**Background**

We build slope-care machines for road, rail and dyke contractors. Their crews still clear brush on steep banks with hand-held cutters, where a slip can kill. We need a tracked brush mower that one person steers by radio from safe ground. About 30 will be built a year. It is a premium product: cost matters, but a machine stranded on a bank costs the contractor more.

**Goals**

- Drive, stand and mow on slopes of up to 55 degrees, in any direction.
- Run on a 30 kW diesel engine, with 12 V electrics like the rest of the customers' fleets.
- Cut brush at least 750 mm wide and leave stubble no higher than 150 mm. Stones, wire and stumps lie hidden in it.
- Carry other front tools of up to 330 kg in the cutter's place. One person changes them with hand tools.
- Travel at 7 km/h or more on the flat.
- Work for two hours at full power on one tank.

**Constraints**

- For transport it must fit a trailer bed 1.5 m wide, and weigh no more than 1,600 kg with its cutter, filled.
- A stop command at the machine or on the handset, or a lost radio link, must stop engine, travel and cutter. That must not depend on software.
- With its engine dead, it must be recoverable up a 40 degree slope without a second vehicle.
- A slow tip-over must not wreck the engine, the cooling system or the tanks.
- It works at up to 35 °C, in rain, dust and flying chaff.
- Thrown stones must be held back as far as the work allows.
- Daily checks of the engine bay must need no tools.

The designer's answer:

**What 55 degrees asks**

I take 1,450 kg filled as the working mass, so the machine weighs 14.2 kN. Straight up a 55 degree slope it needs 14.2 × sin 55 = 11.7 kN of pull, or 5.8 kN a track. Across the slope nearly all the weight can come onto the lower track. These two cases size the drive and the frame.

**Narrow on the trailer, wide on the bank**

Tracks 250 mm wide at 1,110 mm centres make the machine 1,360 mm wide. Across 55 degrees its centre of gravity must then lie below 680 / tan 55 = 476 mm, with a crankshaft at 540 mm. That leaves no margin. Fixed tracks at 1,610 mm centres raise the limit to 651 mm, but at 1,860 mm they don't fit the trailer. So each track slides out by 250 mm.

If opposite beams shared a sleeve end to end, each would have 340 mm of it and keep only 90 mm when out. I set them side by side instead, 100 mm apart. Each beam then runs in a full 680 mm sleeve and keeps 396 mm inside.

With the whole weight on one track, each of its two beams takes 7.1 kN at 493 mm from where it bears in the sleeve's mouth, or 3.5 kN m. The 63.5 × 76.2 mm box section with a 7.9 mm wall and rounded corners sees about 3.5 kN m / 34,800 mm³ = 100 MPa. S355 leaves room for shocks and uneven sharing. Acetal pads, shimmed to each measured sleeve, slide on all four sides, and a threaded plug in the mouth takes up wear. A 50/30 cylinder moves each side, held by pilot check valves.

**Driving tracks that move sideways**

Shafts or chains from the engine would need a telescopic joint to each track and another way to steer. Hoses allow both, so each track has its own closed hydraulic loop: a 14 cc pump and a 315 cc wheel motor with a spring-applied brake.

The slope asks 5.8 kN × 0.160 m = 0.93 kN m at each sprocket, plus rolling drag. The motor gives 1.1 kN m at 240 bar. At 128 rpm, with 14 links of 72 mm a turn, the machine runs at 7.7 km/h.

The inner frame plate is 15.9 mm thick because it carries the overhung motor; the outer one is 7.9 mm. Five lower rollers a side, two of them in a bogie, follow the ground. In reverse the motor's 1.29 kN m peak pulls the idler back with 2 × 1.29 / 0.160 = 16 kN. The 40 mm tension ram yields only at 140 bar, or 17.6 kN. That is under a tenth in hand, so whether the track stays on its teeth is to be tested.

**Sharing 30 kW with the cutter**

Hidden stones rule out fixed blades. Three 13 mm chains on a disc fold back when they hit something. Their tips reach 421 mm from the axis and cut 843 mm. A 40 cc motor turns them with 115 N m at 1,420 rpm, which is 17 kW, and the tips run at about 62 m/s. Each 0.9 kg chain then pulls outward with about 5.5 kN, so its M16 bolt is held at both ends, between disc and ring.

A cutter as wide as the closed tracks would need 17 × 1,360 / 843 = 27 kW and leave almost nothing for climbing. I accept that the tracks roll over uncut brush on both sides. Even so, mowing straight up the steepest bank goes at a slow walk.

The chains' middle flies 125 mm above the soles of the skids. Skids and rim are 7.9 mm S355, the top and sides 4.8 mm plate. Rubber curtains hang front and rear, the front one down to skid level. The spindle runs in two 40 mm taper roller bearings.

**Lifting 330 kg from below the tracks**

Two 50/30 cylinders above the arms pull to lift. Their lever is shortest, 104 mm, with the arms 50 degrees down. There they give 2 × 18.8 kN × 0.104 m = 3.9 kN m at 150 bar, and 4.7 at the 180 bar relief. A 330 kg tool centred on the rotor's axis asks up to 330 × 9.81 × 1.12 = 3.6 kN m, and the arms add about 0.2. Pilot check valves in the valve block keep the arms up; a burst hose would still drop them. So each lift cylinder needs such a valve on its rod-side port, with a relief of its own against jolts; the float circuit must then be able to open it.

The tilt cylinder belongs to the cutter and leaves with it. Two tapered hooks drop into slots between sloped guides, four M16 bolts clamp the tool, and five couplers free its hoses.

**Stopping, and getting home**

Two relays in series feed the pump coils, the engine's stop solenoid and the winch's relay. The stop button and the receiver open both directly. The pumps centre, the brakes close, and nothing restarts until the key is turned again.

A 12 V winch sits low under the cooler. On its wound drum it pulls 680 N m / 0.0485 m = 14 kN; 40 degrees asks 9.1 kN plus drag. Someone must first go to the machine to work the brake-release hand pump and open a bypass screw on each track motor. The hand pump must give way to a 12 V one, fed through the stop relays and worked from the handset, with a valve that drains the brakes when the current stops. Then they stay shut until the rope is taut and everyone is clear, and close again at a stop command. Whoever goes down needs a safety line from the top of the bank.

**Air, oil and fuel on a bank**

Chaff blocks coolers, so the fan reverses. Perforated screens with 8 mm hexagons at 9.5 mm pitch close the vents in doors and hood, and their perforated field is 71% open. A 50 l oil fill lies in a baffled tank ahead of the engine. It has three breathing points, so that one has air on any slope.

The 22 l fuel tank lies under the engine with pickups in two opposite corners. Along or across the slope at most about 8% of the fuel can't be reached; on the worst diagonal at 45 degrees I estimate 32%. Two more pickups must go into the other corners; the level sender has to make room.

A box-section hoop in S235 stands just ahead of the engine, on ribs beneath the sills. I estimate that it bears 19 kN fore and aft at its top, still to be tested, against the machine's 14.2 kN.

**Thirty a year**

No die or mould pays at this number. Plates are laser-cut, thick ones plasma-cut, and panels folded from 1.9 mm sheet with flat facets. Beams, sleeves and bumper are sawn from box section. Rollers, axles and pins are turned. Pivot holes are reamed or bored after welding, because welding pulls them out of line. Engine, pumps, motors, cylinders, cooler, winch, tracks and electrical units are bought.

**Hoses, assembly and service**

The track motors' hoses lie in a wave on trays, with slack for the 250 mm of widening. The tool's hoses arch to the deck in a spiral wrap.

The hull is welded and painted first. Then the shimmed track units slide in, followed by the fuel tank, valves and winch. The engine is lowered with its bearers; pumps, oil tank, cooler, electrics, lift, panels and deck follow. Rubber latches hold the doors and the hood. The hood pulls forward off four pegs, once the arms are lowered by 25 degrees. Two belly hatches let chaff out.

**Against the brief**

- 55 degrees: torque met straight up, 1.1 against 1.0 kN m with drag (1.29 at peak). Balance straight up and down is missed with the cutter raised: on end rollers 792 mm apart the centre would have to lie below 396 / tan 55 = 277 mm. A longer footing must be worked out. Grip needs tan 55 = 1.43 times the load on the ground; rubber lugs can't promise that without spikes or a rope from above. Turning, braking, tipping across the slope and the engine's own lubrication are to be tested; its maker must first allow 55 degrees. The engine rocks on its mounts by an estimated 15 mm at the air intake, which has only 15 mm of room in the door, so that opening must grow.
- 30 kW diesel, 12 V: met.
- Cut and stubble: met, 843 mm against 750 and about 125 against 150.
- 330 kg tool: lifting force met on the rotor's axis, 4.4 kN m at the relief after friction against 3.8. The carrier's own centre must lie about 370 mm behind the front rollers, or it tips forward even on the flat; to be tested. So is the change by one person. A counterweight at the rear, hung on in pieces with such a tool and taken off for the cutter, must keep the carrier from tipping, on slopes too; its size and the steepest slope it allows have to be worked out from the weighed centre, and from what track motors, brakes and slide beams can hold with the added weight.
- Speed: met, 7.7 against 7 km/h.
- Two hours: at an assumed 8.9 l/h, met along or across the slope (2.3 h), missed on the worst diagonal (1.7 h at 45 degrees, less at 55).
- Trailer width: met, 1,360 against 1,500 mm. Mass: 1,450 kg estimated, to be weighed.
- Stops: met by the circuit, without software; how fast the cutter runs down is to be tested. The receiver's maker must show that it needs none either.
- Recovery: pull met with the tail uphill, 14 against 9.1 kN plus drag; how far one battery charge hauls the machine is to be tested. To be hauled nose up, it needs a fairlead at the front too.
- Tip-over: to be tested. Air intake, antenna, beacon, work lamps and the top of the rear door stand above the hoop and will suffer; the intake, and the radiator cap above the cooler's roof, need guards.
- 35 °C, rain, dust and chaff: to be tested; a 35 kW cooler has little to spare, so the heat balance comes first.
- Thrown stones: to be tested.
- Checks without tools: met behind the doors and the hood; raking chaff out through the belly hatches takes a hex key.
- Price: not costed.

**Not yet in the model below**

- Valves on the lift cylinders, brake release by radio, counterweight, two more fuel pickups, a longer footing, spikes or a rope from above for grip, a larger opening round the air intake, a front fairlead, guards for the intake and the radiator cap: no release without them.

design.py (build123d, millimetres) builds the pieces and their assembly, and ends with product, the parts list, where each made piece names the folder of its shop programs. Its other words: bodies: what moves as one, the first standing still; joins: how the copies of a body hold; joints: a tree, each at 0 in the pose drawn; stops: copies that meet at the end of a range; loops: pins that close a linkage; couples: gears, screws, belts and cables; rolls: how it runs on the floor; cables: drawn only; order: each copy with the way it comes from, and how far; show: about six seconds of the product at work; along: threaded on before the wire is fixed; yearly: how many are made in a year; spec: the ratings, loads, sizes and flows of such a product; drives: what moves each axis; tools: tool points with their payload. Part 1 of 7:

FILE: design.py
"""Radio-controlled tracked slope carrier, 30 kW diesel-hydraulic, with a chain-flail brush deck.

x runs to the rear from the middle of the hoop, -y is the left side, z is up. Outlines are lists of corners, (a, b) or (a, b, radius).
"""

import math
from collections import defaultdict
from contextlib import contextmanager
from functools import cache

from build123d import *


SIDES = LEFT, RIGHT = -1, 1
HAND = {LEFT: "left", RIGHT: "right"}
T1, T2, T3, T5, T6, T8, T10, T13, T16, T19, T25 = 0.91, 1.9, 3.04, 4.76, 6.35, 7.94, 9.53, 12.7, 15.88, 19.05, 25.4  # stock sheet and plate
BEND_R = {T2: 3, T3: 4, T5: 7, T6: 10, T8: 20}  # inside radii on the brake
SEAM = 0.2  # each of two edges of one blank stands back so far from their weld
CLEAR = {3: 3.4, 4: 4.5, 5: 5.5, 6: 6.6, 8: 9, 10: 11, 12: 13.5, 16: 17.5}  # ISO 273 clearance holes
COARSE = {3: 0.5, 4: 0.7, 5: 0.8, 6: 1, 8: 1.25, 10: 1.5, 12: 1.75, 16: 2}
HEXAGON = {5: (8, 3.5, 4.7), 6: (10, 4, 5.2), 8: (13, 5.3, 6.8), 10: (16, 6.4, 8.4), 12: (18, 7.5, 10.8), 16: (24, 10, 14.8)}  # across flats, head, nut
WASHER = {8: (8.4, 16, 1.6), 10: (10.5, 30, 2.5), 12: (13, 37, 3), 16: (17, 25.4, 3.4)}  # ISO 7089; two of ISO 7093; wedge-locking pair
WELD_NUT = {6: (11, 5), 8: (14, 6.5), 12: (19, 10)}  # DIN 929
CLINCH_HOLE = 6.4  # for M5 self-clinching nuts
SUNK_HEAD = 2.24  # ISO 10642 heads, in diameters
PORT_PITCH, SMALL_PORT, LARGE_PORT, FILLER_PITCH, FILLER_PORT, PORT_DEPTH = 1.5, 14, 22, 2, 33, 12  # ISO 9974 ports
SUCTION_STUD = 18  # the length of an ISO 9974 stud M33 x 2

# Pivots
PIN_D, PIN_PLAY, PIN_HEAD, PIN_HEAD_H, PIN_FLOAT = 25, 0.06, 36, 5, 0.4
PIN_TAP, PIN_TAP_DEPTH = 12, 22
PIN_FLAT, PIN_STOP, PIN_STOP_GAP = 14.5, (10, 20), 0.5  # a block beside the flat of its head keeps each pin from turning
NIPPLE_TAP, GREASE_HOLE, EYE_GREASE, BOSS_GREASE = (8, 1, 8), 3, 15, 40  # thread, pitch and depth; the cross hole, and how far it lies under the head
BUSH_D, BUSH_L, BUSH_PRESS = 28, 25, 0.05  # wrapped bush 25 x 28 x 25, tight in an H7 seat
EYE_D, EYE_W, LUG_GAP, LUG_R = 50, 30, 32, 28
LUG_OFF, LUG_SPAN = (LUG_GAP + T10) / 2, LUG_GAP + 2 * T10

# Rubber track 250 x 72
TRACK_Y, TRACK_W, LINKS, WIDENING = 555, 250, 45, 250
CARCASS, CARCASS_EDGE, CARCASS_FLAT, CORD = 25, 13, 66, 10.4  # thickness, at the edge, half the running face, depth of the cords
LUG_H, LUG_SKEW, LUG_FOOT, LUG_TOP, LUG_FROM = 33, 44, 44, 20, 17  # on the upper run the chevrons point forward
HORN_H, HORN_FROM, HORN_TO, HORN_FOOT, HORN_TIP = 22, 16, 33, 34, 16
TOOTH_HOLE = (38, 30)
SPROCKET, SPROCKET_ROOT, SPROCKET_TIP, TEETH, TOOTH_FOOT, TOOTH_TOP, TOOTH_ROOT_R = (690, 268), 150, 172, 14, 30, 13, 3
IDLER, IDLER_R, IDLER_TRAVEL = (-465, 205), 120, 80
IDLER_HUB_D, IDLER_HOLE, IDLER_HOLE_CIRCLE = 82, 32, 160
ROLLER_R, ROLLER_HALF, ROLLER_WAIST, WAIST_HALF, ROLLER_RIM, ROLLER_BORE = 62, 62, 72, 36, 2, 54
ROLLER_Z = LUG_H + CARCASS + ROLLER_R
FRAME_ROLLERS, TOP_ROLLER = [(-252, ROLLER_Z), (-122, ROLLER_Z), (540, ROLLER_Z)], (290, 371)
BOGIE, BOGIE_HALF, BOGIE_SWING, BOGIE_BOSS_D, BOGIE_CORNER = (235, 135), 125, 3, 50, (167, 38, 25)
BEARING_BORE, BEARING_D, BEARING_W, BEARING_RACE = 25, 62, 17, 36.6  # ball bearing 6305-2RS
SEAT_DEPTH, AXLE_D, AXLE_TAP, COLLAR_D, COLLAR_NOSE = 19, 33, 32, 66, 34
AXLE_CAP_D, AXLE_CAP_H, AXLE_CAP_FLAT = 37, 6, 16
AXLE_SOCKET, AXLE_SOCKET_DEPTH, AXLE_CAP_BORE = 18, 8, 13  # each cap's spigot dowels the axle to its plate
JOURNAL, SEAT_D = BEARING_BORE - 0.01, BEARING_D - 0.02  # g6 under the ring that stands, N7 round the ring that turns

# Track frame; across it, sizes count from the middle of the track
FRAME_IN, FORK_IN = 80, 71
FRAME_OUT, FRAME_BACK = FRAME_IN + T8, FRAME_IN + T16  # the inner plate carries the overhung motor
FRAME_FRONT = [(470, 92, 10), (425, 178, 15), (285, 180, 8), (280, 100, 25), (190, 100, 25), (185, 180, 8), (61, 178, 12), (22, 100, 15), (-300, 92, 60), (-435, 125, 30), (-492, 160, 20),
               (-492, 270, 20), (-380, 318, 60), (225, 362, 15), (260, 405, 20), (325, 405, 20), (370, 362, 15), (512, 378, 15)]
FRAME_OUTER_REAR = [(506, 208, 30), (568, 135, 20), (568, 92, 20)]
FRAME_INNER_REAR = [(800, 378, 105), (800, 160, 105), (610, 160, 30), (575, 92, 20)]
FRAME_ROOF, RAM_WALL_X, REAR_WALL_X, FRAME_WALL_Z = [(-290, 300), (205, 345)], -30, 480, (188, 300)
IDLER_SLOT, RAIL_X, FORK_RAIL_L, RAIL_L, RAIL_W, FRAME_HOSE, FRAME_HOSE_D = 24, -375, 220, 314, 20, (-52, 277), 36
FORK_X, FORK_H, FORK_PLAY, YOKE_X, YOKE_DROP = (-500, -260), 60, 0.4, -322, 17
SADDLE, TRAY_X, TRAY, MOTOR_GUARD_R, MOTOR_GUARD_Y = (24, 65, 28), (30, 370), [(420, 335), (420, 275), (300, 275)], 110, 345
FRONT_COVER = [(-495, 160, 20), (-495, 273, 20), (-378, 324, 60), (-200, 338, 8), (-192, 326, 6), (-52, 336, 10), (-52, 98, 25), (-300, 90, 60), (-437, 122, 30)]
FRONT_COVER_BOLTS, COVER_RELIEF = [(-420, 270), (-400, 140), (-125, 250), (-66, 232)], 42
RELEASE, RELEASE_HOLE = (-160, 243), 40  # the tensioner's release valve, and the way to it behind the front cover
REAR_COVER, REAR_COVER_BOLTS = [(385, 215, 15), (385, 348, 15), (492, 358, 15), (492, 215, 15)], [(438, 335), (438, 235)]
REAR_HATCH = [(405, 255, 12), (405, 315, 12), (472, 315, 12), (472, 255, 12)]
LASHINGS, LASHING_STUD = [(-247, 252), (323, 246)], 21
TYPE_PLATE = [(165, 272, 3), (176, 261, 3), (259, 261, 3), (270, 272, 3), (270, 307, 3), (259, 318, 3), (176, 318, 3), (165, 307, 3)]
TYPE_PLATE_SCREWS = [(173, 290), (262, 290)]
DRUM_D, DRUM_END, DRUM_FLANGE, DRUM_CIRCLE = 200, 92, 250, 226
MOTOR_PILOT, MOTOR_FLANGE, MOTOR_CIRCLE, MOTOR_BACK, MOTOR_TURN = 150, 200, 176, 140, 22.5  # turned so that its hoses rise over the beams

# Width slides
BEAM_W, BEAM_H, BEAM_WALL, BEAM_R, BEAM_L, SLIDE_Z = 63.5, 76.2, T8, 12, 765, 215
BEAM_X = {LEFT: (-260, 400), RIGHT: (-160, 500)}
SLEEVE_W, SLEEVE_H, SLEEVE_WALL, SLEEVE_R, SLEEVE_HALF = 88.9, 101.6, 5.8, 10, 340
PAD_W, PAD_L, PAD_T, PAD_SCREW, PAD_SCREW_Y, PAD_WEAR = 38.1, 335, T5, 5, 130, 1  # at full width the pads stay short of the wear plug
PAD_SHIM = T2  # chosen for each pad from 0 to 3.8 mm: the sleeve's bore takes up to 0.95 of it either way, and the pull of the beam's weld the rest
WEAR_PLUG_Y, WEAR_PLUG_SEAT, WEAR_PLUG_FACE, WEAR_PLUG_L = 312, 41.5, (30, 9), 42  # in the top of each sleeve's mouth, where the beam bears
WIDTH_X, WIDTH_ROD_Y, WIDTH_HOLE = -60, 427, 92

# Cylinders: bore, rod, stroke, closed length, neck, stop tube at the base and at the gland. Their stroke ends are the joints' stops
LIFT_CYLINDER, TILT_CYLINDER, WIDTH_CYLINDER = (50, 30, 140, 355, 42, 0, 10), (40, 25, 100, 410, 45, 25, 75), (50, 30, WIDENING, 400, 32, 0, 0)
CYLINDER_WALL, CYLINDER_BASE, PISTON, ROD_SHOW, PORT_BOSS = 5, 12, 25, 6, 12
RAM_BORE, RAM_ROD, RAM_STROKE, RAM_GAS_D, RAM_GAS_UP, RAM_GAS = 40, 25, 100, 60, 63, (55, 225)  # the accumulator lies on top of the ram
WIDTH_BASE_Y = WIDTH_ROD_Y - WIDTH_CYLINDER[3]

# Hull
HULL_IN, BELLY_Z, SILL_Z, HULL_END = 248, 150, 545, 611
HULL_OUT, SILL_TOP = HULL_IN + T6, SILL_Z + T5
POST_X, POST_Z = (838, 950), (512, 1145)
CHEEK = [(-520, 170, 20), (-520, 262, 30), (-425, 392, 40), (-345, 425, 20), (-345, SILL_Z, 8), (HULL_END, SILL_Z), (HULL_END, 330, 30), (645, 295, 30), (780, 295, 20), (790, 430, 40),
         (POST_X[0], POST_Z[0]), (POST_X[1], POST_Z[0]), (POST_X[1], 495), (850, 432, 10), (872, 330, 20), (610, BELLY_Z - 5, 40), (-490, BELLY_Z - 5, 30)]
HOSE_WINDOW, POD_WINDOW, POD_WINDOW_D, POD_HOLE = (-128, -12, 272, 398, 20), (-76, 505), 60, 32
FLOOR = [(-508, 268), (-508, 190), (-460, BELLY_Z), (605, BELLY_Z), (850, 322)]
FLOOR_TOP = BELLY_Z + T8
HATCH, HATCH_COVER, HATCH_SCREWS, HATCH_UP, HATCH_DRAIN, PLUG_HOLE = (70, 260), (100, 330), (60, 296), 85, 20, 46
OIL_COCK, BULKHEAD_HOLE, FAN_CLAMP, FAN_CLAMP_PITCH = (578, 205), 16.5, (250, 450), 29
POD_FRONT, POD_Z, POD_TOP_Y, POD_LOW_Y, SILL_Y, SILL_FRONT_Y = -250, 425, 364, 325, 381, 371
FLANK_SEAM_X, FLANK_GAP, FLANK_BOLT_X, FLANK_BOLT_DOWN = 15, 1.5, 15, (42, 100)
FLANK_STRAP, RIB_TAB, TAB_PLAY = (-130, 130, 3, 115), (300, 352), 0.2  # along the flank and down it; the hoop ribs' tabs in the sill
LIFT_PIVOT, LIFT_BASE = (-470, 215), (-372, 352)
HORN_IN = 316
HORN_REAR = BEAM_X[LEFT][0] - SLEEVE_W / 2
HORN = [(HORN_REAR, 172), (-520, 172, 38), (-520, 245, 38), (-400, 395, 36), (-332, 385, 30), (HORN_REAR, 258)]
NOSE_PLATE_X, NOSE_PLATE_Y, NOSE_PLATE_Z, PEG, PEG_D, PEG_COLLAR, PEG_L = -325, 368, (480, 665), (350, 645), 12, (20, 22), 75
COUPLERS, DRAIN_COUPLER, COUPLER_HOLE = [(322, 520), (322, 572)], (280, 595), 26.5
TILT_COUPLERS, TILT_COUPLER_HOLE, COUPLER_PLATE = [(s * 28, 331) for s in SIDES], 14.5, (-55, 55, 228, 357, 12)  # on the belly's front lip
VALVE_SHELF_X, VALVE_SHELF_Z, VALVE_X, VALVE_BOLT_Y = (-295, -185), 285, -240, 150
WINCH_SHELF_Z, WINCH_WEB, WINCH_X, WINCH_BOLTS = 282, 75, 711, [(x, y) for x in (-61, 61) for y in (-44, 135)]
FAIRLEAD_X, FAIRLEAD_Z, HAWSE, HAWSE_SIZE, HAWSE_SLOT, HAWSE_BOLT = 845, (330, 420), (45, 372), (190, 56, 20), (110, 22), 76.2
FLOOR_RISE = math.atan2(FLOOR[-1][1] - BELLY_Z, FLOOR[-1][0] - FLOOR[-2][0])
WINCH_SHELF_X = (638, FLOOR[-2][0] + (WINCH_SHELF_Z - BELLY_Z - T8 / math.cos(FLOOR_RISE)) / math.tan(FLOOR_RISE))  # its rear edge meets the floor
HOOP_W, HOOP_DEEP, HOOP_WALL, HOOP_CORNER, HOOP_TOP, HOOP_LEAN, HOOP_KNEE_R, HOOP_R = 76.2, 57.15, 6.35, 10, 1222, 10, 200, 130
HOOP_WEB_X, HOOP_WEB_Z, HOOP_WEB_CUT = 25, 1000, (225, 1050)
HOOP_PLATE, HOOP_PLUGS = [(356, 1005, 5), (338, 1005, 5), (298, 1075, 40), (275, 1168, 70)], {18: [(318, 1078), (284, 1158)], 8: [(60, 1190), (170, 1190)]}  # inner edge; plug welds
BUMPER, BUMPER_WALL, BUMPER_R, BUMPER_FOOT, BUMPER_SLOPE, BUMPER_LEG, BUMPER_CUT, BUMPER_MITRE = 44.45, 3, 5, (700, 312), 26, 200, 100, 22.5
DOOR_STOP_X, DOOR_STOP, LATCH_LUG = 520, (40, 30), (262, 303, 594)

# Cooler frame
GRILLE_BOLTS, COOLER_BOLTS = [(610, 890), (640, 807), (835, 650)], [(903, z) for z in (602, 830, 1058)]
POST_ARM = [(POST_X[0], 690, 10), (662, 826, 20), (632, 908, 15), (596, 908, 15), (596, 860, 20), (622, 790, 20), (POST_X[0], 615, 20)]
GRILLE = [(620, POST_Z[0], 6), (855, POST_Z[0], 6), (855, 1064, 6), (735, 1042, 30), (675, 1042, 15), (594, 975, 15), (594, 855, 15), (620, 828, 15)]
SLOT, SLOT_PITCH, SLOT_FIRST, SLOT_COUNT, SLOT_MARGIN, RIB_HALF = (7.5, 29), (13.5, 34), (633, 536), (15, 16), 10, 23
TOP_SLOTS, TOP_SLOT_Z = range(4, 11), (1020, 1034)  # the short row over the control box
CONTROL_BOX, CONTROL_BOX_SIZE, CONTROL_BOX_DEEP, CONTROL_LID, CONTROL_EAR = (705, 962), 100, 72, 12, 58
SWITCH_D, SWITCH_HOLE, SWITCHES = 22, 22.3, {"Signal lamp": (0, 22), "Key switch": (-21, -21), "Stop button": (22, -21)}
MUFFLER, MUFFLER_D, MUFFLER_OVAL, MUFFLER_X, MUFFLER_WINDOW = (235, 566), 96, 20, (660, 798), (808, 630)  # the window leaves room for the engine to rock on its mounts
SHIELD = [(267, 624), (298, 612), (312, 585), (312, 535), (285, 508)]
SHIELD_X, SHIELD_BOLTS, TAIL_PIPE, TAIL_PIPE_D = (649, MUFFLER_X[1]), [(674, 560), (716, 560)], (760, 560), 42
SHIELD_WING = (618, 258, 618)  # x, y and top of the wing that stands between the exhaust pipe and the door's latch
BRIDGE_X, BRIDGE_Z, BRIDGE_FOOT_Z, BEACON_X, BEACON_POST, BEACON_Z = (590, 640), 1000, 865, 545, 31.75, 1135
POST_WALL, POST_R, POST_L, BEACON_SCREW, BEACON_SPIGOT = 3, 5, BEACON_Z - BRIDGE_Z - T6, 15, 32
POST_NUT_X = BEACON_X - BEACON_POST / 2 - WELD_NUT[6][1]
SOCKET_PLATE, PANEL_FITTINGS = (536, 878, 968), {"Fan switch": ((566, 942), 12), "Service socket": ((561, 904), 22)}
FAN_Z, FAN_R, CORE_X, SHROUD_HALF, SHROUD_R = 830, 200, (860, 945), 217, 34
CORE_GAP, CORE_SLEEVE, CORE_BUSH, CORE_RUBBER_D, CORE_PAD_T, CORE_FLANGE_T = 6, (10.5, 16, 16), 22, 30, 7, 4.5  # the sleeves let the screws squeeze the rubber by a sixth
BULKHEAD_LAP, BULKHEAD_PLAY = 15, 5  # over the fairlead plate; round the shroud and the cooler's stubs
RADIATOR_NECK, RADIATOR_CAP, RADIATOR_CAP_Z, ROOF_SLOT = 34, (54, 16), 1158, 44  # the cap stands above the roof, with room for a hand all round
BOTTLE_Y, BOTTLE_Z, BOTTLE, BOTTLE_EAR, BOTTLE_EAR_T = -104, 1082, (100, 105, 54), 64, 4  # the expansion bottle, on the bulkhead

# Panels; sizes are those of the inside of the sheet
SKIN_Y, WAIST_Z, ROOF_Y, ROOF_Z = 376, 940, 260, 1103
SKIN_OUT = SKIN_Y + T2
DOOR_X, DOOR_LOW, DOOR_KNEE_Z, DOOR_WAIST_X, DOOR_ROOF_X, DOOR_RETURN, DOOR_RISE, DOOR_THROAT = (43, HULL_END - T2), 553, 782, 397, 440, 71, 25, (392, 1047)
SPINE_HALF, DOOR_GAP, SPINE_DROP, SPINE_BOLT_Z = 30, 3, 40, 1078
DOOR_NOTCH = (20, 650, 675)  # in the right door's return, round the silencer
TRIM_D, TRIM_FROM_Z = 10, 602  # on the doors' rear edges
SNORKEL, SNORKEL_D, SNORKEL_TOP, SNORKEL_NOTCH = (90, 105), 62, 1252, 86
SNORKEL_NECK_D, SNORKEL_NECK_Z, SNORKEL_ROOM = 54, 1165, 15
DOOR_WINDOW = [(97, 886, 28), (392, 886, 25), (542, 775, 25), (542, 601, 38), (152, 601, 38), (152, 735, 25), (97, 772, 25)]
DOOR_SHOULDER_WINDOW = [(98, 50, 22), (325, 50, 28), (364, 164, 14), (120, 164, 25)]
DOOR_ROOF_WINDOW = [(142, 66, 20), (368, 66, 20), (345, 212, 20), (142, 212, 20)]
HOOD_REAR, HOOD_ROOF_X, HOOD_FOLD_X, HOOD_LOW, HOOD_TOE_IN = -43, (-85, 26), -385, (513, 457), 20
HOOD_BROW, HOOD_NOSE, HOOD_COUPLER_Z = (117, 872), (298, 632), 612  # along the cheek, and high
HOOD_WINDOW = [(-329, 891, 32), (-89, 891, 40), (-89, 752, 25), (-167, 693, 25), (-167, 541, 32), (-338, 514, 38)]
HOOD_SHOULDER_WINDOW = [(-226, 45, 9), (-88, 45, 14), (-73, 152, 10)]
CHEEK_WINDOW = {LEFT: [(32, 872, 12), (215, 636, 12), (34, 528, 20)], RIGHT: [(32, 872, 12), (205, 672, 12), (32, 655, 16)]}
HOOD_TAB, REAR_PEG_Z, HINGE_STRIP = (48, 50), 880, ((45, 72), (582, 930))
TAIL_Y, TAIL_X, TAIL_REAR, TAIL_TOP = HULL_OUT - T2, POST_X[1] + 0.3, 1183, 1226
TAIL_FOOT, TAIL_KNEE = (990, POST_Z[0]), (TAIL_REAR, 895)
TAIL = [(*TAIL_FOOT, BEND_R[T2]), (*TAIL_KNEE, BEND_R[T2]), (TAIL_REAR, TAIL_TOP, 36), (1035, TAIL_TOP, 20), (TAIL_X + 4, 1140, 0)]
TAIL_SIDE_WINDOW = [(1020, 1177, 18), (1133, 1177, 18), (1133, 935, 10), (1113, 895, 14), (982, 895, 18), (982, 1062, 10), (1020, 1092, 10)]
TAIL_TOP_WINDOW = [(1055, -205, 14), (1135, -205, 14), (1135, -40, 8), (1082, -40, 8), (1082, 40, 8), (1135, 40, 8), (1135, 205, 14), (1055, 205, 14)]
TAIL_REAR_WINDOW = [(-212, 922, 20), (212, 922, 20), (212, 1172, 20), (-212, 1172, 20)]
TAIL_LOW_WINDOW = [(-212, 50, 20), (212, 50, 20), (212, 395, 20), (-212, 395, 20)]
MESH_HOLE, MESH_PITCH, SCREEN_R = 8, 9.5, 6  # hexagons
SCREEN_LAP, ANTENNA_X, ANTENNA_HOLE, ANTENNA_STUD = 9, 1112, 12.5, 16
AERIAL_Y, AERIAL_UP, AERIAL_HOLE = -180, 36, 10  # where the antenna's lead enters the rear door's slope
HINGE, HINGE_LEAF, HINGE_R, HINGE_PIN, HINGE_HOLES, HINGE_STOP = 60, 4, 6, 6, (19, 18), 105
DOOR_HINGE_X, DOOR_HINGE_Z, TAIL_HINGE_Z = 40.5, (618, 857), (556, 1094)
LONG_LATCH, SHORT_LATCH, LATCH_H, LATCH_SCREW, KEEPER_SCREW = 100, 62, 11, -17, 22
LATCH_STOP = {LONG_LATCH: 100, SHORT_LATCH: 30}
HOOD_LATCH, DOOR_LATCH, TAIL_LATCH_X, TAIL_LATCH_Z = (-14, 612), (297, 580), 986, (648, 1104)
LAMP, LAMP_D, LAMP_REACH, LAMP_BOLT = (195, 1190), 84, 52, 54
LEAD_HOLE, LEAD_Z, BEACON_HOLE, BUSH_WALL = 16, 800, 14, 1.5

# Power pack
ENGINE_X, CRANK_Z = 60, 540
BELL_D, BELL_CIRCLE, BELL_PILOT = 356, 333.4, 314.33  # SAE 5 flywheel housing
BELL_SPIGOT = BELL_PILOT - 0.08
PUMP_PILOT, PUMP_BOLTS, PUMP_L, COUPLING_CIRCLE = 101.6, 146, 125, 200  # SAE B flange; SAE 6.5 flywheel
BEARER_X, BEARER_W, BEARER_Z, BEARER_TOP, BEARER_BOLT_Z, BEARER_BOLT_X = (130, 550), 110, 340, 392, 372, 38
BEARER_HALF, BEARER_SHIM_H = HULL_IN - T3, 40
MOUNT_Y, MOUNT_D, MOUNT_H, FOOT_T = 195, 50, 50, 10
EXHAUST_FLANGE, EXHAUST_BOLTS = (575, 175, 620), 32
OIL_TANK = dict(x=(-400, -45), z=(648, 1010), half=HULL_IN + 3, foot=SILL_TOP, foot_x=(-245, -45), end=T5)  # 58 litres inside, for 50 of oil
OIL_BROW, OIL_LIP, BAFFLE_Y, BAFFLE_NOTCH, BAFFLE_HOLE = (-215, 912), 30, 85, 40, (-222, 790, 100)
FUEL_TANK = dict(x=(-10, 345), z=(165, 324), half=203, foot=FLOOR_TOP, foot_x=(-10, 345), end=T3)  # 22 litres
TANK_FOOT, TANK_BOLT_OUT, TANK_BOLT_IN = 40, 26, 30
BOSSES = {"Port boss": (34, LARGE_PORT, 18), "Drain boss": (34, LARGE_PORT, 10), "Filler boss": (47, FILLER_PORT, 18)}  # across, thread, high
BOSSES["Suction boss"] = (47, FILLER_PORT, 2 * SUCTION_STUD)  # it takes a stud from each end, and its spigot's length stays free between them
OIL_FILLER, OIL_FILTER, OIL_PLUG, OIL_SUCTION_Z, OIL_COVER_Z = (-95, 0), (-105, -168), (-360, -210), 692, 800
OIL_CASE, OIL_SENDER, OIL_GLASS = (130, 850), (-40, 880), (-200, 938)  # in the rear wall; the glass is at the filling level
OIL_BREATHER, OIL_HAND_PUMP = (-290, 941), (190, 700)  # high in both end walls, so that one of them or the filler cap has air on any slope; low in the rear wall
COVER_FLANGE, FILTER_FLANGE = (150, 100, 128, 6), (110, 68, 90, 2)  # across, opening, bolt circle, bolts
FUEL_FILLER, FUEL_RETURN, FUEL_SENDER, FUEL_PLUG = (316, -173), (225, -172), (268, 172), (300, 0)
FUEL_FEED, FUEL_FRONT_FEED = (268, -172), (25, 172)  # in opposite corners, so that one of them lies low on any slope
FILLER_TAIL, FILLER_HOSE_WALL = 38, 4  # neck and spud both take a 38 mm filler hose
FUEL_NECK, NECK_PATH, NECK_BOLTS = (400, -320), [(0, 0, 205), (0, 75, 85), (0, 104, 25)], [(-17, -24), (17, -24)]  # on the left sill, just inside the door
BATTERY_X, BATTERY_Y, BATTERY, STRAP_W, TRAY_LIP = 195, -283, (242, 175, 190), 40, 22  # case L2, EN 50342-2
BOXES = {"Controller": (-147, -333, 130, 60, 140), "Tool valve": (385, 325, 110, 60, 90), "Receiver": (130, 322, 130, 80, 70), "Relay box": (518, -318, 130, 100, 52),
         "Hand pump": (262, 298, 44, 60, 130)}  # x, y, long, wide, high
BOX_EAR, BOX_EAR_T, BOX_WALL = 12, 5, 3
BOARD, BOARD_T, BOARD_R, BOARD_HOLES, BOARD_Z, TERMINAL_Y = (112, 76), 1.6, 3, (102, 66), 10, 23

# Lift, headstock and deck: u (to the rear) and n (up) count from the rotor's axis in the top of the deck
DECK_AT, DECK_PITCH = (-1450, 0, 758), 26
LIFT_RANGE, TILT_RANGE = (-50, 6), (-17, 20.5)
ARM_Y, ARM_ROD, ARM_BOSS_D, ARM_END_R = 285, (774, 94), 57, 42
HITCH_U, HITCH_N, HITCH_CAP, HITCH_BOLTS = 662, (-50, 120), 78, [(y, n) for y in (-105, 105) for n in (-22, 88)]
HITCH_TUBE, HITCH_TUBE_WALL, HITCH_TUBE_R, HITCH_TUBE_N = 57.15, 4, 7, 33
ARM_WINDOW = [(710, 55, 8), (697, -18, 8), (800, -34, 8)]
HEAD_Y, HEAD_TOP, HEAD_FRONT, HEAD_NOTCH, HEAD_BOSS_D = 150, 180, 486, (545, 45), 44
HOOK_U, HOOK_TIP, HOOK_SLOT = (684, 721), (701, 712, 96), 14
GUIDE, GUIDE_SLOPE = (44.45, 38.1, 23), 30  # long, high, and wide at half height
TILT_PIVOT, TILT_BASE, TILT_ROD = (470, 44), (572, 253), (142, 62)
DECK_HALF, DECK_KINK, DECK_RISE, DECK_NOSE, NOSE_R = 445, -247, 12.5, 392, 960
DECK_CREASE, DECK_TAIL_SLOPE, DECK_TAIL = 475, 48, 170
SKID, SKID_Y, RIM_Y, RIM_SHORT = [(600, -160), (400, -275), (-410, -275), (-500, -165), (-522, 25)], (440, 508), 472, 30
BAND_LOW, BAND_HIGH, BAND_BOLT_N, BAND_BOLTS, BAND_BOLT_STEP = -12, 42, 24, 7, 8.2
RUBBER, CURTAIN_DROP, CURTAIN_EXTRA, CLAMP_W = 8, 360, 3.5, 36  # the front curtain's hem is level with the skids
TAIL_BOLT_S, TAIL_BOLTS, TAIL_CURTAIN = 120, [140 * k for k in range(-3, 4)], 155
RIB_U, CROSS_RIB_U, RIB_DEEP, DOUBLER_D = (-235, 440), (130, 220), 60, 240
SPINDLE_FLANGE, SPINDLE_FLANGE_H, SPINDLE_CIRCLE, SPINDLE_PILOT, SPINDLE_BARREL, SPINDLE_END = 210, 16, 180, 130, 104, -120
TAPER_BORE, TAPER_D, TAPER_T, TAPER_SEATS, TAPER_SHOULDER = 40, 80, 19.75, (-102, 4), 70  # taper roller bearing 30208
SEAL_D, SEAL_W, CAP_D, CAP_TOP = 62, 7, 140, 30  # shaft seal 40 x 62 x 7
DECK_MOTOR_PILOT, DECK_MOTOR_BOLTS, DECK_MOTOR_SHAFT = 82.55, 106.4, 25  # SAE A flange
SPINDLE_TOP, SPINDLE_COLLAR, SPINDLE_SOCKET, HUB_BORE, HUB_D, HUB_N = 10, 50, 34, 35, 70, (-175, -125)
KEY, KEY_N, KEY_SINK, MOTOR_KEY = (10, 8, 32), -150, 5, (8, 15.8)  # DIN 6885 keys
SPINDLE_JOURNAL, CUP_SEAT_D = TAPER_BORE + 0.025, TAPER_D - 0.04  # n6 under the cones, P7 round the cups
KEYWAY_UNDERCUT = 2 * MOTOR_KEY[1] + 2  # the slotting tool runs out into it
SPINDLE_TAP, CAP_TAP, KEYWAY_ROOM, HUB_KEYWAY, END_PLATE_D = 32, 22, 6, HUB_BORE / 2 - KEY_SINK + KEY[1] + 0.3, 62
DISC_D, CHAIN_CIRCLE, CHAINS, CHAIN_GAP, CHAIN_SLEEVE_D, DISC_HOLE = 370, 320, 3, 16, 24, 200
CHAIN_BAR, CHAIN_PITCH, CHAIN_INSIDE, CHAIN_LINKS = 13, 65, 25, 4
GUARD_D, GUARD_BORE, GUARD_TURNS = 66, 58, 13
GUARD_PATH = [(-968, 195, 880), (-1012, 168, 1012), (-1100, 135, 1108), (-1210, 100, 1148), (-1285, 76, 1148)]


# ---------------------------------------------------------------- features

UP, DOWN, FORE, AFT = Vector(0, 0, 1), Vector(0, 0, -1), Vector(-1, 0, 0), Vector(1, 0, 0)
SUB = Mode.SUBTRACT


def out(side):
    return Vector(0, side, 0)


def polar(r, degrees):
    return r * math.cos(math.radians(degrees)), r * math.sin(math.radians(degrees))


def circle_of(d, count, start=0, about=(0, 0)):
    return [(about[0] + x, about[1] + y) for x, y in (polar(d / 2, start + 360 * k / count) for k in range(count))]


def aim(at, z, x=None):
    """The place at a point, with its z (and x) along the given directions."""
    return Plane(origin=Vector(at), z_dir=Vector(z), x_dir=None if x is None else Vector(x)).location


def spot(place, *point):
    return (place * Pos(*point)).position


def along(place, *way):
    return spot(place, *way) - place.position


def outline(corners):
    """A face from its corners, each with a radius if it has one."""
    points, runs = [Vector(c[0], c[1]) for c in corners], []
    for k, (p, corner) in enumerate(zip(points, corners)):
        a, b = (points[k - 1] - p).normalized(), (points[(k + 1) % len(points)] - p).normalized()
        half = math.radians(a.get_angle(b)) / 2
        r = corner[2] if len(corner) > 2 else 0
        runs.append([p + a * (r / math.tan(half)), p + (a + b).normalized() * (r / math.sin(half) - r), p + b * (r / math.tan(half))] if r else [p])
    edges = []
    for run, following in zip(runs, runs[1:] + runs[:1]):
        edges += [Edge.make_three_point_arc(*run)] if len(run) == 3 else []
        edges += [Edge.make_line(run[-1], following[0])] if (run[-1] - following[0]).length > 1e-6 else []
    face = Face(Wire(edges))
    return face if face.normal_at().Z > 0 else -face


def oblong(x0, x1, y0, y1, r=0):
    return [(x0, y0, r), (x1, y0, r), (x1, y1, r), (x0, y1, r)]


def holes(points, d):
    """Round holes in the open sketch."""
    with Locations(*points):
        Circle(d / 2, mode=SUB)


def block(x0, x1, y0, y1, z0, z1, r=0, mode=Mode.ADD):
    """A box on the open part, with all its edges rounded by r."""
    box = Solid.make_box(x1 - x0, y1 - y0, z1 - z0, Plane(origin=(x0, y0, z0)))
    add(box.fillet(r, box.edges()) if r else box, mode=mode)


def rod(a, b, d, mode=Mode.ADD):
    """A cylinder from a to b on the open part."""
    a, b = Vector(a), Vector(b)
    add(Solid.make_cylinder(d / 2, (b - a).length, Plane(origin=a, z_dir=b - a)), mode=mode)


def bore(place, d, deep):
    """A hole along -z of a place."""
    rod(place.position, spot(place, 0, 0, -deep), d, SUB)


def countersink(place, d, deep, sunk=0):
    """A seat along -z of a place for an ISO 10642 screw, whose head lies so far under the face."""
    mouth = SUNK_HEAD * d + 2 * sunk
    add(place * turned([(0, -deep), (CLEAR[d], -deep), (CLEAR[d], (CLEAR[d] - mouth) / 2), (mouth, 0), (0, 0)]), mode=SUB)


def hexagon(place, across, high, mode=Mode.ADD):
    add(place * Solid.extrude(outline(circle_of(across / math.cos(math.pi / 6), 6)), UP * high), mode=mode)


def pipe(points, d, r):
    """A bent round bar on the open part."""
    with BuildLine(mode=Mode.PRIVATE) as path:
        FilletPolyline(*points, radius=r)
    start = Plane(origin=points[0], z_dir=Vector(points[1]) - Vector(points[0]))
    add(Solid.sweep(Face(Wire.make_circle(d / 2, start)), path.wire()))


def turned(section):
    """A body of revolution about z from the corners (diameter, z) or (diameter, z, chamfer) of its section."""
    points, cut = [Vector(c[0] / 2, c[1]) for c in section], []
    for k, (p, corner) in enumerate(zip(points, section)):
        ways = points[k - 1] - p, points[(k + 1) % len(points)] - p
        cut += [p + way.normalized() * corner[2] for way in ways] if len(corner) > 2 else [p]
    with BuildPart() as part:
        with BuildSketch(Plane.XZ):
            add(outline([(p.X, p.Y) for p in cut]))
        revolve(axis=Axis.Z)
    return part.part


def tapped(d, mouth, deep, way):
    """Corners of a blind tapped hole on the axis, from its drill point out to its mouth."""
    core, floor = round(d - COARSE[d], 1), deep + 3 * COARSE[d]
    return [(0, mouth + way * (floor + 0.3 * core)), (core, mouth + way * floor), (core, mouth + way * deep), (d, mouth + way * deep), (d, mouth)]


def normal_of(facet):
    return sum((a.cross(b) for a, b in zip(facet, facet[1:] + facet[:1])), Vector()).normalized()


def folded(facets, t, away_from, radii=None):
    """Folded sheet on the open part. Each facet is bent from the first earlier one that it shares an edge with; other shared edges are
    weld seams. The metal lies on the side of the facets that looks away from the given point. radii: for each facet, where they aren't the brake's."""
    facets = [[Vector(p) for p in f] for f in facets]
    sides = lambda f: list(zip(f, f[1:] + f[:1]))
    same = lambda a, b: (a - b).length < 1e-6
    if normal_of(facets[0]).dot(facets[0][0] - Vector(away_from)) < 0:
        facets[0].reverse()
    back, bends = [[0] * len(f) for f in facets], []
    for j, facet in enumerate(facets):
        if any(same(a, c) and same(b, d) for f in facets[:j] for a, b in sides(f) for c, d in sides(facet)):
            facet.reverse()
        shared = [(i, k, m) for i in range(j) for k, (a, b) in enumerate(sides(facets[i])) for m, (c, d) in enumerate(sides(facet)) if same(a, d) and same(b, c)]
        for i, k, m in shared[1:]:
            back[i][k] = back[j][m] = SEAM
        for i, k, m in shared[:1]:
            n0, n1, (a, b) = normal_of(facets[i]), normal_of(facet), sides(facets[i])[k]
            r = radii[j] if radii else BEND_R[t]
            reach = -r if n0.cross(n1).dot(b - a) > 0 else r + t
            back[i][k] = back[j][m] = abs(reach) * math.tan(math.radians(n0.get_angle(n1)) / 2)
            bends.append((i, k, j, m, reach))
    flats = []
    for facet, setbacks in zip(facets, back):
        n = normal_of(facet)
        ways = [(b - a).normalized() for a, b in sides(facet)]
        flats.append([p + (ways[k] * setbacks[k - 1] - ways[k - 1] * setbacks[k]) / ways[k - 1].cross(ways[k]).dot(n) for k, p in enumerate(facet)])
    solids = [Solid.extrude(Face(Wire.make_polygon(f)), normal_of(f) * t) for f in flats]
    for i, k, j, m, reach in bends:
        n0, n1, (a, b), (d, c) = normal_of(flats[i]), normal_of(flats[j]), sides(flats[i])[k], sides(flats[j])[m]
        way = (b - a).normalized()
        a, b = a + way * max(0, (c - a).dot(way)), b + way * min(0, (d - b).dot(way))
        solids.append(Solid.revolve(Face(Wire.make_polygon([a, b, b + n0 * t, a + n0 * t])), n0.get_angle(n1), Axis(a + n0 * reach, n0.cross(n1))))
    add(solids[0].fuse(*solids[1:]))


def across_y(profile, y0, y1):
    """Facets of a strip with the profile (x, z)."""
    return [[(a[0], y0, a[1]), (b[0], y0, b[1]), (b[0], y1, b[1]), (a[0], y1, a[1])] for a, b in zip(profile, profile[1:])]


def across_x(profile, x0, x1):
    """Facets of a strip with the profile (y, z)."""
    return [[(x0, *a), (x0, *b), (x1, *b), (x1, *a)] for a, b in zip(profile, profile[1:])]


def box_tube(w, h, wall, r, length, start=0, end=0):
    """Box section along y, w along x; start and end are mitres."""
    with BuildPart() as tube:
        with BuildSketch(Plane.XZ):
            RectangleRounded(w, h, r)
            RectangleRounded(w - 2 * wall, h - 2 * wall, r - wall, mode=SUB)
        extrude(amount=length / 2 + w, both=True)
        for way, mitre in ((-1, start), (1, end)):
            x, y = polar(1, 90 + way * mitre)
            split(bisect_by=Plane(origin=(0, way * length / 2, 0), z_dir=(-way * x, -way * y, 0)), keep=Keep.TOP)
    return tube.part


def face_plane(origin, x, y):
    return Plane(origin=origin, x_dir=x, z_dir=Vector(x).cross(Vector(y)))


def window(plane, corners):
    """Cuts a vent through the sheet that lies on a plane."""
    add(Solid.extrude(plane.offset(-2 * T2) * outline(corners), plane.z_dir * 4 * T2), mode=SUB)


def thread(place, d, deep, male=False, pitch=None):
    return {"male": male, "d": d, "pitch": pitch or COARSE[d], "from": list(place.position), "to": list(spot(place, 0, 0, -deep))}


# ---------------------------------------------------------------- places that follow from the sizes

DECK = Pos(*DECK_AT) * Rot(0, DECK_PITCH, 0)
NOSE = Pos(DECK_KINK, 0, 0) * Rot(0, DECK_RISE, 0) * Pos(NOSE_R - DECK_NOSE, 0, 0)  # centre of the deck's curved front
DECK_SLOPE = Pos(DECK_CREASE, 0, 0) * Rot(0, DECK_TAIL_SLOPE, 0)
NOSE_ANGLE = math.degrees(math.asin((DECK_HALF + T5) / NOSE_R))
BAND_ANGLES = [180 + BAND_BOLT_STEP * (k - BAND_BOLTS // 2) for k in range(BAND_BOLTS)]
ARM_PIVOT = (lambda p: (p.X, p.Z))(spot(DECK.inverse(), LIFT_PIVOT[0], 0, LIFT_PIVOT[1]))
ARM_HALF = ARM_Y + LUG_SPAN / 2
ENGINE = Pos(ENGINE_X, 0, CRANK_Z)
PUMPS = ENGINE * Pos(-T13, 0, 0)
BUMPER_PLANE = Pos(BUMPER_FOOT[0], 0, BUMPER_FOOT[1]) * Rot(0, -BUMPER_SLOPE, 0)
BUMPER_Y = HULL_OUT + BUMPER / 2
RAM_L = RAM_WALL_X - YOKE_X - T25  # from the yoke to the wall, with the idler forward

SIDE_PLANE = {s: face_plane((0, s * SKIN_Y, 0), AFT, UP) for s in SIDES}
SHOULDER_PLANE = {s: face_plane((0, s * SKIN_Y, WAIST_Z), AFT, Vector(0, s * (ROOF_Y - SKIN_Y), ROOF_Z - WAIST_Z).normalized()) for s in SIDES}
ROOF_PLANE = {s: face_plane((0, 0, ROOF_Z), AFT, out(s)) for s in SIDES}
CHEEK_PLANE = {s: face_plane((HOOD_FOLD_X, s * SKIN_Y, 0), Vector(*polar(-1, s * HOOD_TOE_IN)), UP) for s in SIDES}
TAIL_SIDE_PLANE = {s: face_plane((0, s * TAIL_Y, 0), AFT, UP) for s in SIDES}
TAIL_TOP_PLANE = face_plane((0, 0, TAIL_TOP), AFT, out(1))
TAIL_REAR_PLANE = face_plane((TAIL_REAR, 0, 0), out(1), UP)
TAIL_LOW_PLANE = face_plane((TAIL_FOOT[0], 0, TAIL_FOOT[1]), out(1), Vector(TAIL_KNEE[0] - TAIL_FOOT[0], 0, TAIL_KNEE[1] - TAIL_FOOT[1]).normalized())
BODY_MIDDLE, TAIL_MIDDLE = Vector(0, 0, 750), Vector(1050, 0, 1000)

# A hinge's x points over its moving leaf, a latch's x from its pivot to its keeper; z leaves the panel
DOOR_HINGES = {s: [aim((DOOR_HINGE_X, s * SKIN_OUT, z), out(s), AFT) for z in DOOR_HINGE_Z] for s in SIDES}
TAIL_HINGES = [aim((POST_X[1], -HULL_OUT, z), out(LEFT), AFT) for z in TAIL_HINGE_Z]
HOOD_LATCHES = {s: aim((HOOD_LATCH[0], s * SKIN_OUT, HOOD_LATCH[1]), out(s), FORE) for s in SIDES}
DOOR_LATCHES = {s: aim((HULL_END, s * DOOR_LATCH[0], DOOR_LATCH[1]), AFT, out(s)) for s in SIDES}  # they draw the doors in against their stops
TAIL_LATCHES = [aim((TAIL_LATCH_X, HULL_OUT, z), out(RIGHT), FORE) for z in TAIL_LATCH_Z]
REAR_PEGS = {s: aim((-HOOP_W / 2, s * PEG[0], REAR_PEG_Z), FORE) for s in SIDES}
LAMPS = [aim((-HOOP_W / 2, s * LAMP[0], LAMP[1]), FORE, UP * s) for s in SIDES]
CONTROL = aim((CONTROL_BOX[0], HULL_OUT, CONTROL_BOX[1]), out(RIGHT), FORE)
HATCHES = [place * Rot(180, 0, 0) for place in (Pos(WIDTH_X, 0, BELLY_Z), Pos(FLOOR[-2][0], 0, BELLY_Z) * Rot(0, -math.degrees(FLOOR_RISE), 0) * Pos(HATCH_UP, 0))]
HATCH_SPOTS = [(sx * HATCH_SCREWS[0] / 2, sy * HATCH_SCREWS[1] / 2) for sx in SIDES for sy in SIDES]
FLANK_DOWN = {s: Vector(0, s * (POD_LOW_Y - POD_TOP_Y), POD_Z - SILL_Z).normalized() for s in SIDES}
FLANK_STRAPS = {s: aim((FLANK_SEAM_X, s * POD_TOP_Y, SILL_Z), AFT.cross(FLANK_DOWN[s]) * s, AFT * s) for s in SIDES}  # y runs down the seam, z leaves the flank
FLANK_BOLTS = [(s * FLANK_BOLT_X, down) for s in SIDES for down in FLANK_BOLT_DOWN]
HOOP_RIB_X = [s * (HOOP_W - T10) / 2 for s in SIDES]  # under the front and rear walls of the hoop
PAD_SEATS = [aim((x, BEAM_L / 2 - PAD_L / 2, z), (x, 0, z), (z, 0, -x)) for x, z in ((BEAM_W / 2, 0), (0, BEAM_H / 2), (-BEAM_W / 2, 0), (0, -BEAM_H / 2))]  # on the beam's tail
WEAR_PLUG_PLACE = Pos(0, WEAR_PLUG_Y, SLEEVE_H / 2)  # on the sleeve
HAWSE_PLACE = aim((FAIRLEAD_X, *HAWSE), AFT, out(RIGHT))
BOTTLE_BOLTS = [(BOTTLE_Y + s * BOTTLE_EAR, BOTTLE_Z) for s in SIDES]
TAIL_SLOPE = Vector(TAIL[-2][0] - TAIL[-1][0], 0, TAIL[-2][1] - TAIL[-1][1]).normalized()
AERIAL_PLACE = aim(Vector(TAIL[-1][0], AERIAL_Y, TAIL[-1][1]) + TAIL_SLOPE * AERIAL_UP, TAIL_SLOPE.cross(out(RIGHT))) * Pos(0, 0, T2)

# Each tank's bosses: piece and place
OIL_BOSSES = {"filler": ("Filler boss", Pos(*OIL_FILLER, OIL_TANK["z"][1])), "suction": ("Suction boss", aim((OIL_TANK["x"][0], 0, OIL_SUCTION_Z), FORE)), "plug": ("Drain boss", aim((*OIL_PLUG, OIL_TANK["z"][0]), DOWN))}
OIL_BOSSES |= {use: (piece, aim((OIL_TANK["x"][1], *p), AFT)) for use, piece, p in (("case", "Port boss", OIL_CASE), ("sender", "Port boss", OIL_SENDER), ("glass", "Filler boss", OIL_GLASS), ("hand pump", "Port boss", OIL_HAND_PUMP))}
BREATHER_BOSSES = {hand: ("Port boss", aim((OIL_BREATHER[0], s * (OIL_TANK["half"] + OIL_TANK["end"]), OIL_BREATHER[1]), out(s), UP)) for s, hand in HAND.items()}
FUEL_BOSSES = {use: ("Filler boss" if use == "filler" else "Port boss", Pos(*p, FUEL_TANK["z"][1]))
               for use, p in (("filler", FUEL_FILLER), ("feed", FUEL_FEED), ("front feed", FUEL_FRONT_FEED), ("return", FUEL_RETURN), ("sender", FUEL_SENDER))}
FUEL_BOSSES["plug"] = ("Drain boss", aim((*FUEL_PLUG, FUEL_TANK["z"][0]), DOWN))
COVER_PLACE, FILTER_PLACE = aim((OIL_TANK["x"][0], 0, OIL_COVER_Z), FORE, UP), Pos(*OIL_FILTER, OIL_TANK["z"][1])


def leaf_holes(hinges, leaf):
    """leaf: -1 the fixed one, 1 the moving one."""
    return [h * Pos(leaf * HINGE_HOLES[0], s * HINGE_HOLES[1]) for h in hinges for s in SIDES]


def latch_hole(latch):
    return latch * Pos(LATCH_SCREW, 0)


def keeper_place(latch, reach):
    return latch * Pos(reach - 7, 0)


def keeper_hole(latch, reach):
    return keeper_place(latch, reach) * Pos(-KEEPER_SCREW + 8, 0)


def xz(places):
    return [(p.position.X, p.position.Z) for p in places]


def box_bolts(name):
    x, y, long = BOXES[name][:3]
    return [(x + s * (long / 2 + BOX_EAR), y) for s in SIDES]


def tank_bolts(tank):
    return [(x, s * (tank["half"] + TANK_BOLT_OUT)) for s in SIDES for x in (tank["foot_x"][0] + TANK_BOLT_IN, tank["foot_x"][1] - TANK_BOLT_IN)]


def flange_bolts(flange):
    return circle_of(*flange[2:], 90)


FIXING_HOLE, SPROCKET_FIXING = CLEAR[6], circle_of(DRUM_CIRCLE, 4, 22.5)  # they hold the sprocket on the mill
STRAP_BOLTS = [(BATTERY_X + s * (BATTERY[0] / 2 + 26), BATTERY_Y) for s in SIDES]
BEARER_BOLTS = [[(x + s * BEARER_BOLT_X, BEARER_BOLT_Z) for s in SIDES] for x in BEARER_X]
TRACK_WHEELS = [(IDLER, IDLER_R), (TOP_ROLLER, ROLLER_R), (SPROCKET, SPROCKET_ROOT), (FRAME_ROLLERS[-1], ROLLER_R), (FRAME_ROLLERS[0], ROLLER_R)]  # clockwise


def track_runs():
    """For each wheel, the direction in degrees from its centre to where the track leaves it."""
    pairs = zip(TRACK_WHEELS, TRACK_WHEELS[1:] + TRACK_WHEELS[:1])
    return [math.degrees(math.atan2(b[1] - a[1], b[0] - a[0]) + math.acos((ra - rb) / math.dist(a, b))) for (a, ra), (b, rb) in pairs]


def track_line(depth):
    """The closed line that lies so far outside the track's running face, starting where it meets the sprocket."""
    leaves, edges = track_runs(), []
    on = lambda k, angle: Vector(TRACK_WHEELS[k][0][0], 0, TRACK_WHEELS[k][0][1]) + Vector(*polar(TRACK_WHEELS[k][1] + depth, angle)).rotate(Axis.X, 90)
    for k in (2, 3, 4, 0, 1):
        wrap = (leaves[k - 1] - leaves[k]) % 360
        edges += [Edge.make_three_point_arc(on(k, leaves[k - 1]), on(k, leaves[k] + wrap / 2), on(k, leaves[k])), Edge.make_line(on(k, leaves[k]), on((k + 1) % 5, leaves[k]))]
    return edges


def track_station(link):
    """The place on the running face, so many links on from the sprocket's first tooth: x along the track, z out of it."""
    edges = track_line(CORD)
    s = link % LINKS / LINKS * sum(e.length for e in edges)
    for edge in edges:
        if s <= edge.length:
            way = edge % (s / edge.length)
            return aim(edge @ (s / edge.length), way.cross(out(1)), way) * Pos(0, 0, -CORD)
        s -= edge.length

def hoop_corners(inset):
    """Corners (y, z, radius) of the hoop's line, so far inside its middle."""
    y, top = SKIN_OUT - HOOP_DEEP / 2, HOOP_TOP - HOOP_DEEP / 2
    half = lambda degrees: inset * math.tan(math.radians(degrees / 2))
    right = [(y - inset, SILL_TOP, 0), (y - inset, WAIST_Z - half(HOOP_LEAN), HOOP_KNEE_R - inset),
             (y - (top - WAIST_Z) * math.tan(math.radians(HOOP_LEAN)) - half(90 - HOOP_LEAN), top - inset, HOOP_R - inset)]
    return [(-a, b, r) for a, b, r in right] + right[::-1]


# ---------------------------------------------------------------- hull

@cache
def make_hull_cheek():
    with BuildPart() as cheek:
        with BuildSketch(Plane.XZ):
            add(outline(CHEEK))
            with Locations(*[(x, SLIDE_Z) for s in SIDES for x in BEAM_X[s]]):
                RectangleRounded(SLEEVE_W + 0.3, SLEEVE_H + 0.3, SLEEVE_R, mode=SUB)
            holes([(WIDTH_X, SLIDE_Z)], WIDTH_HOLE)
            add(outline(oblong(*HOSE_WINDOW)), mode=SUB)
            holes([POD_WINDOW], POD_WINDOW_D)
            holes([LIFT_PIVOT, LIFT_BASE], PIN_D)
            holes(sum(BEARER_BOLTS, []), CLEAR[12])
            holes([OIL_COCK], BULKHEAD_HOLE)
            holes([FAN_CLAMP], 8)
        extrude(amount=T6 / 2, both=True)
    return cheek.part


@cache
def make_hull_floor():
    with BuildPart() as floor:
        folded(across_y(FLOOR, -HULL_IN, HULL_IN), T8, (-1000, 0, 0))
        with BuildSketch(*[Plane(place) for place in HATCHES]):  # for raking out chaff, and the way to the cylinder pins
            RectangleRounded(*HATCH, 15)
            with Locations(*HATCH_SPOTS):
                Circle(8 / 2)
        extrude(amount=-T8, mode=SUB)
        bore(Pos(*FUEL_PLUG, FLOOR_TOP), PLUG_HOLE, T8)
        for p in tank_bolts(FUEL_TANK):
            countersink(aim((*p, BELLY_Z), DOWN), 8, T8)
    return floor.part


@cache
def make_belly_hatch():
    with BuildPart() as hatch:
        with BuildSketch():
            RectangleRounded(*HATCH_COVER, 15)
            Circle(HATCH_DRAIN / 2, mode=SUB)
        extrude(amount=T6)
        for p in HATCH_SPOTS:
            countersink(Pos(*p, T6), 8, T6)
    return hatch.part


@cache
def make_slide_sleeve():
    with BuildPart() as sleeve:
        add(box_tube(SLEEVE_W, SLEEVE_H, SLEEVE_WALL, SLEEVE_R, 2 * SLEEVE_HALF))
        bore(WEAR_PLUG_PLACE, WEAR_PLUG_SEAT, SLEEVE_WALL)
    return sleeve.part


@cache
def make_wear_pad():
    with BuildPart() as pad:  # its bevelled ends lead the beam into the sleeve
        with BuildSketch(Plane.YZ):
            add(outline([(-PAD_L / 2, 0), (PAD_L / 2, 0), (PAD_L / 2 - PAD_T, PAD_T), (PAD_T - PAD_L / 2, PAD_T)]))
        extrude(amount=PAD_W / 2, both=True)
        for s in SIDES:
            countersink(Pos(0, s * PAD_SCREW_Y, PAD_T), PAD_SCREW, PAD_T, PAD_WEAR)
    return pad.part


@cache
def make_pad_shim():
    with BuildPart() as shim:  # chosen to leave 0.25 mm between its pad and the measured sleeve; a thicker one takes up wear
        with BuildSketch():
            RectangleRounded(PAD_W, PAD_L, 2)
            holes([(0, s * PAD_SCREW_Y) for s in SIDES], CLEAR[PAD_SCREW])
        extrude(amount=PAD_SHIM)
    return shim.part


@cache
def make_cylinder_anchor():
    root = BEAM_X[RIGHT][0] + SLEEVE_W / 2 - WIDTH_X
    with BuildPart() as anchor:
        with BuildSketch():
            add(outline([(root, -WIDTH_BASE_Y - LUG_R), (LUG_R, -WIDTH_BASE_Y - LUG_R, LUG_R), (LUG_R, WIDTH_BASE_Y + LUG_R, LUG_R), (root, WIDTH_BASE_Y + LUG_R)]))
            holes([(0, s * WIDTH_BASE_Y) for s in SIDES], PIN_D)
        extrude(amount=T10 / 2, both=True)
    return anchor.part


@cache
def make_lift_horn():
    with BuildPart() as horn:
        with BuildSketch(Plane.XZ):
            add(outline(HORN))
            holes([LIFT_PIVOT, LIFT_BASE], PIN_D)
        extrude(amount=T10 / 2, both=True)
    return horn.part


def flank(side, end):
    """The plate ahead of the seam (end = -1) or behind it (1)."""
    span = sorted((FLANK_SEAM_X + end * FLANK_GAP / 2, HULL_END - T5 if end > 0 else POD_FRONT + T5))
    with BuildPart() as plate:
        folded(across_x([(side * y, z) for y, z in ((POD_TOP_Y, SILL_Z), (POD_LOW_Y, POD_Z), (HULL_OUT, POD_Z))], *span), T5, (0, 0, SILL_Z))
        for down in FLANK_BOLT_DOWN:
            bore(FLANK_STRAPS[side] * Pos(side * end * FLANK_BOLT_X, down, T5), CLEAR[6], T5)
    return plate.part


@cache
def make_left_flank():
    return flank(LEFT, 1)


@cache
def make_right_flank():
    return flank(RIGHT, 1)


@cache
def make_left_front_flank():
    return flank(LEFT, -1)


@cache
def make_right_front_flank():
    return flank(RIGHT, -1)


@cache
def make_flank_strap():
    with BuildPart() as strap:  # bolted behind the seam to line the two plates up, then welded all round: it carries the hoop's foot across the seam
        with BuildSketch():
            add(outline(oblong(*FLANK_STRAP, 12)))
            holes(FLANK_BOLTS, 6)
        extrude(amount=-T8)
    return strap.part


@cache
def make_hoop_rib():
    (inner, outer), strap = RIB_TAB, T8 / -FLANK_DOWN[RIGHT].Z
    tab = [(outer, SILL_Z), (outer, SILL_TOP), (inner, SILL_TOP), (inner, SILL_Z)]
    with BuildPart() as rib:  # its tab is welded into the sill from above and ground flush, and the hoop stands on it
        with BuildSketch(Plane.YZ):
            add(outline([(HULL_OUT, SILL_Z), (HULL_OUT, POD_Z), (POD_LOW_Y - strap, POD_Z), (POD_TOP_Y - strap, SILL_Z), *tab]))
        extrude(amount=T10 / 2, both=True)
    return rib.part


def flank_end(hoses):
    with BuildPart() as end:
        with BuildSketch(Plane.YZ):
            add(outline([(HULL_OUT, SILL_Z), (POD_TOP_Y + T5, SILL_Z), (POD_LOW_Y + T5, POD_Z - T5, 12), (HULL_OUT, POD_Z - T5)]))
            for centre in hoses:
                holes([centre], POD_HOLE)
        extrude(amount=T5 / 2, both=True)
    return end.part


@cache
def make_front_flank_end():
    return flank_end(COUPLERS[:1])  # a tool hose passes


@cache
def make_rear_flank_end():
    return flank_end([])
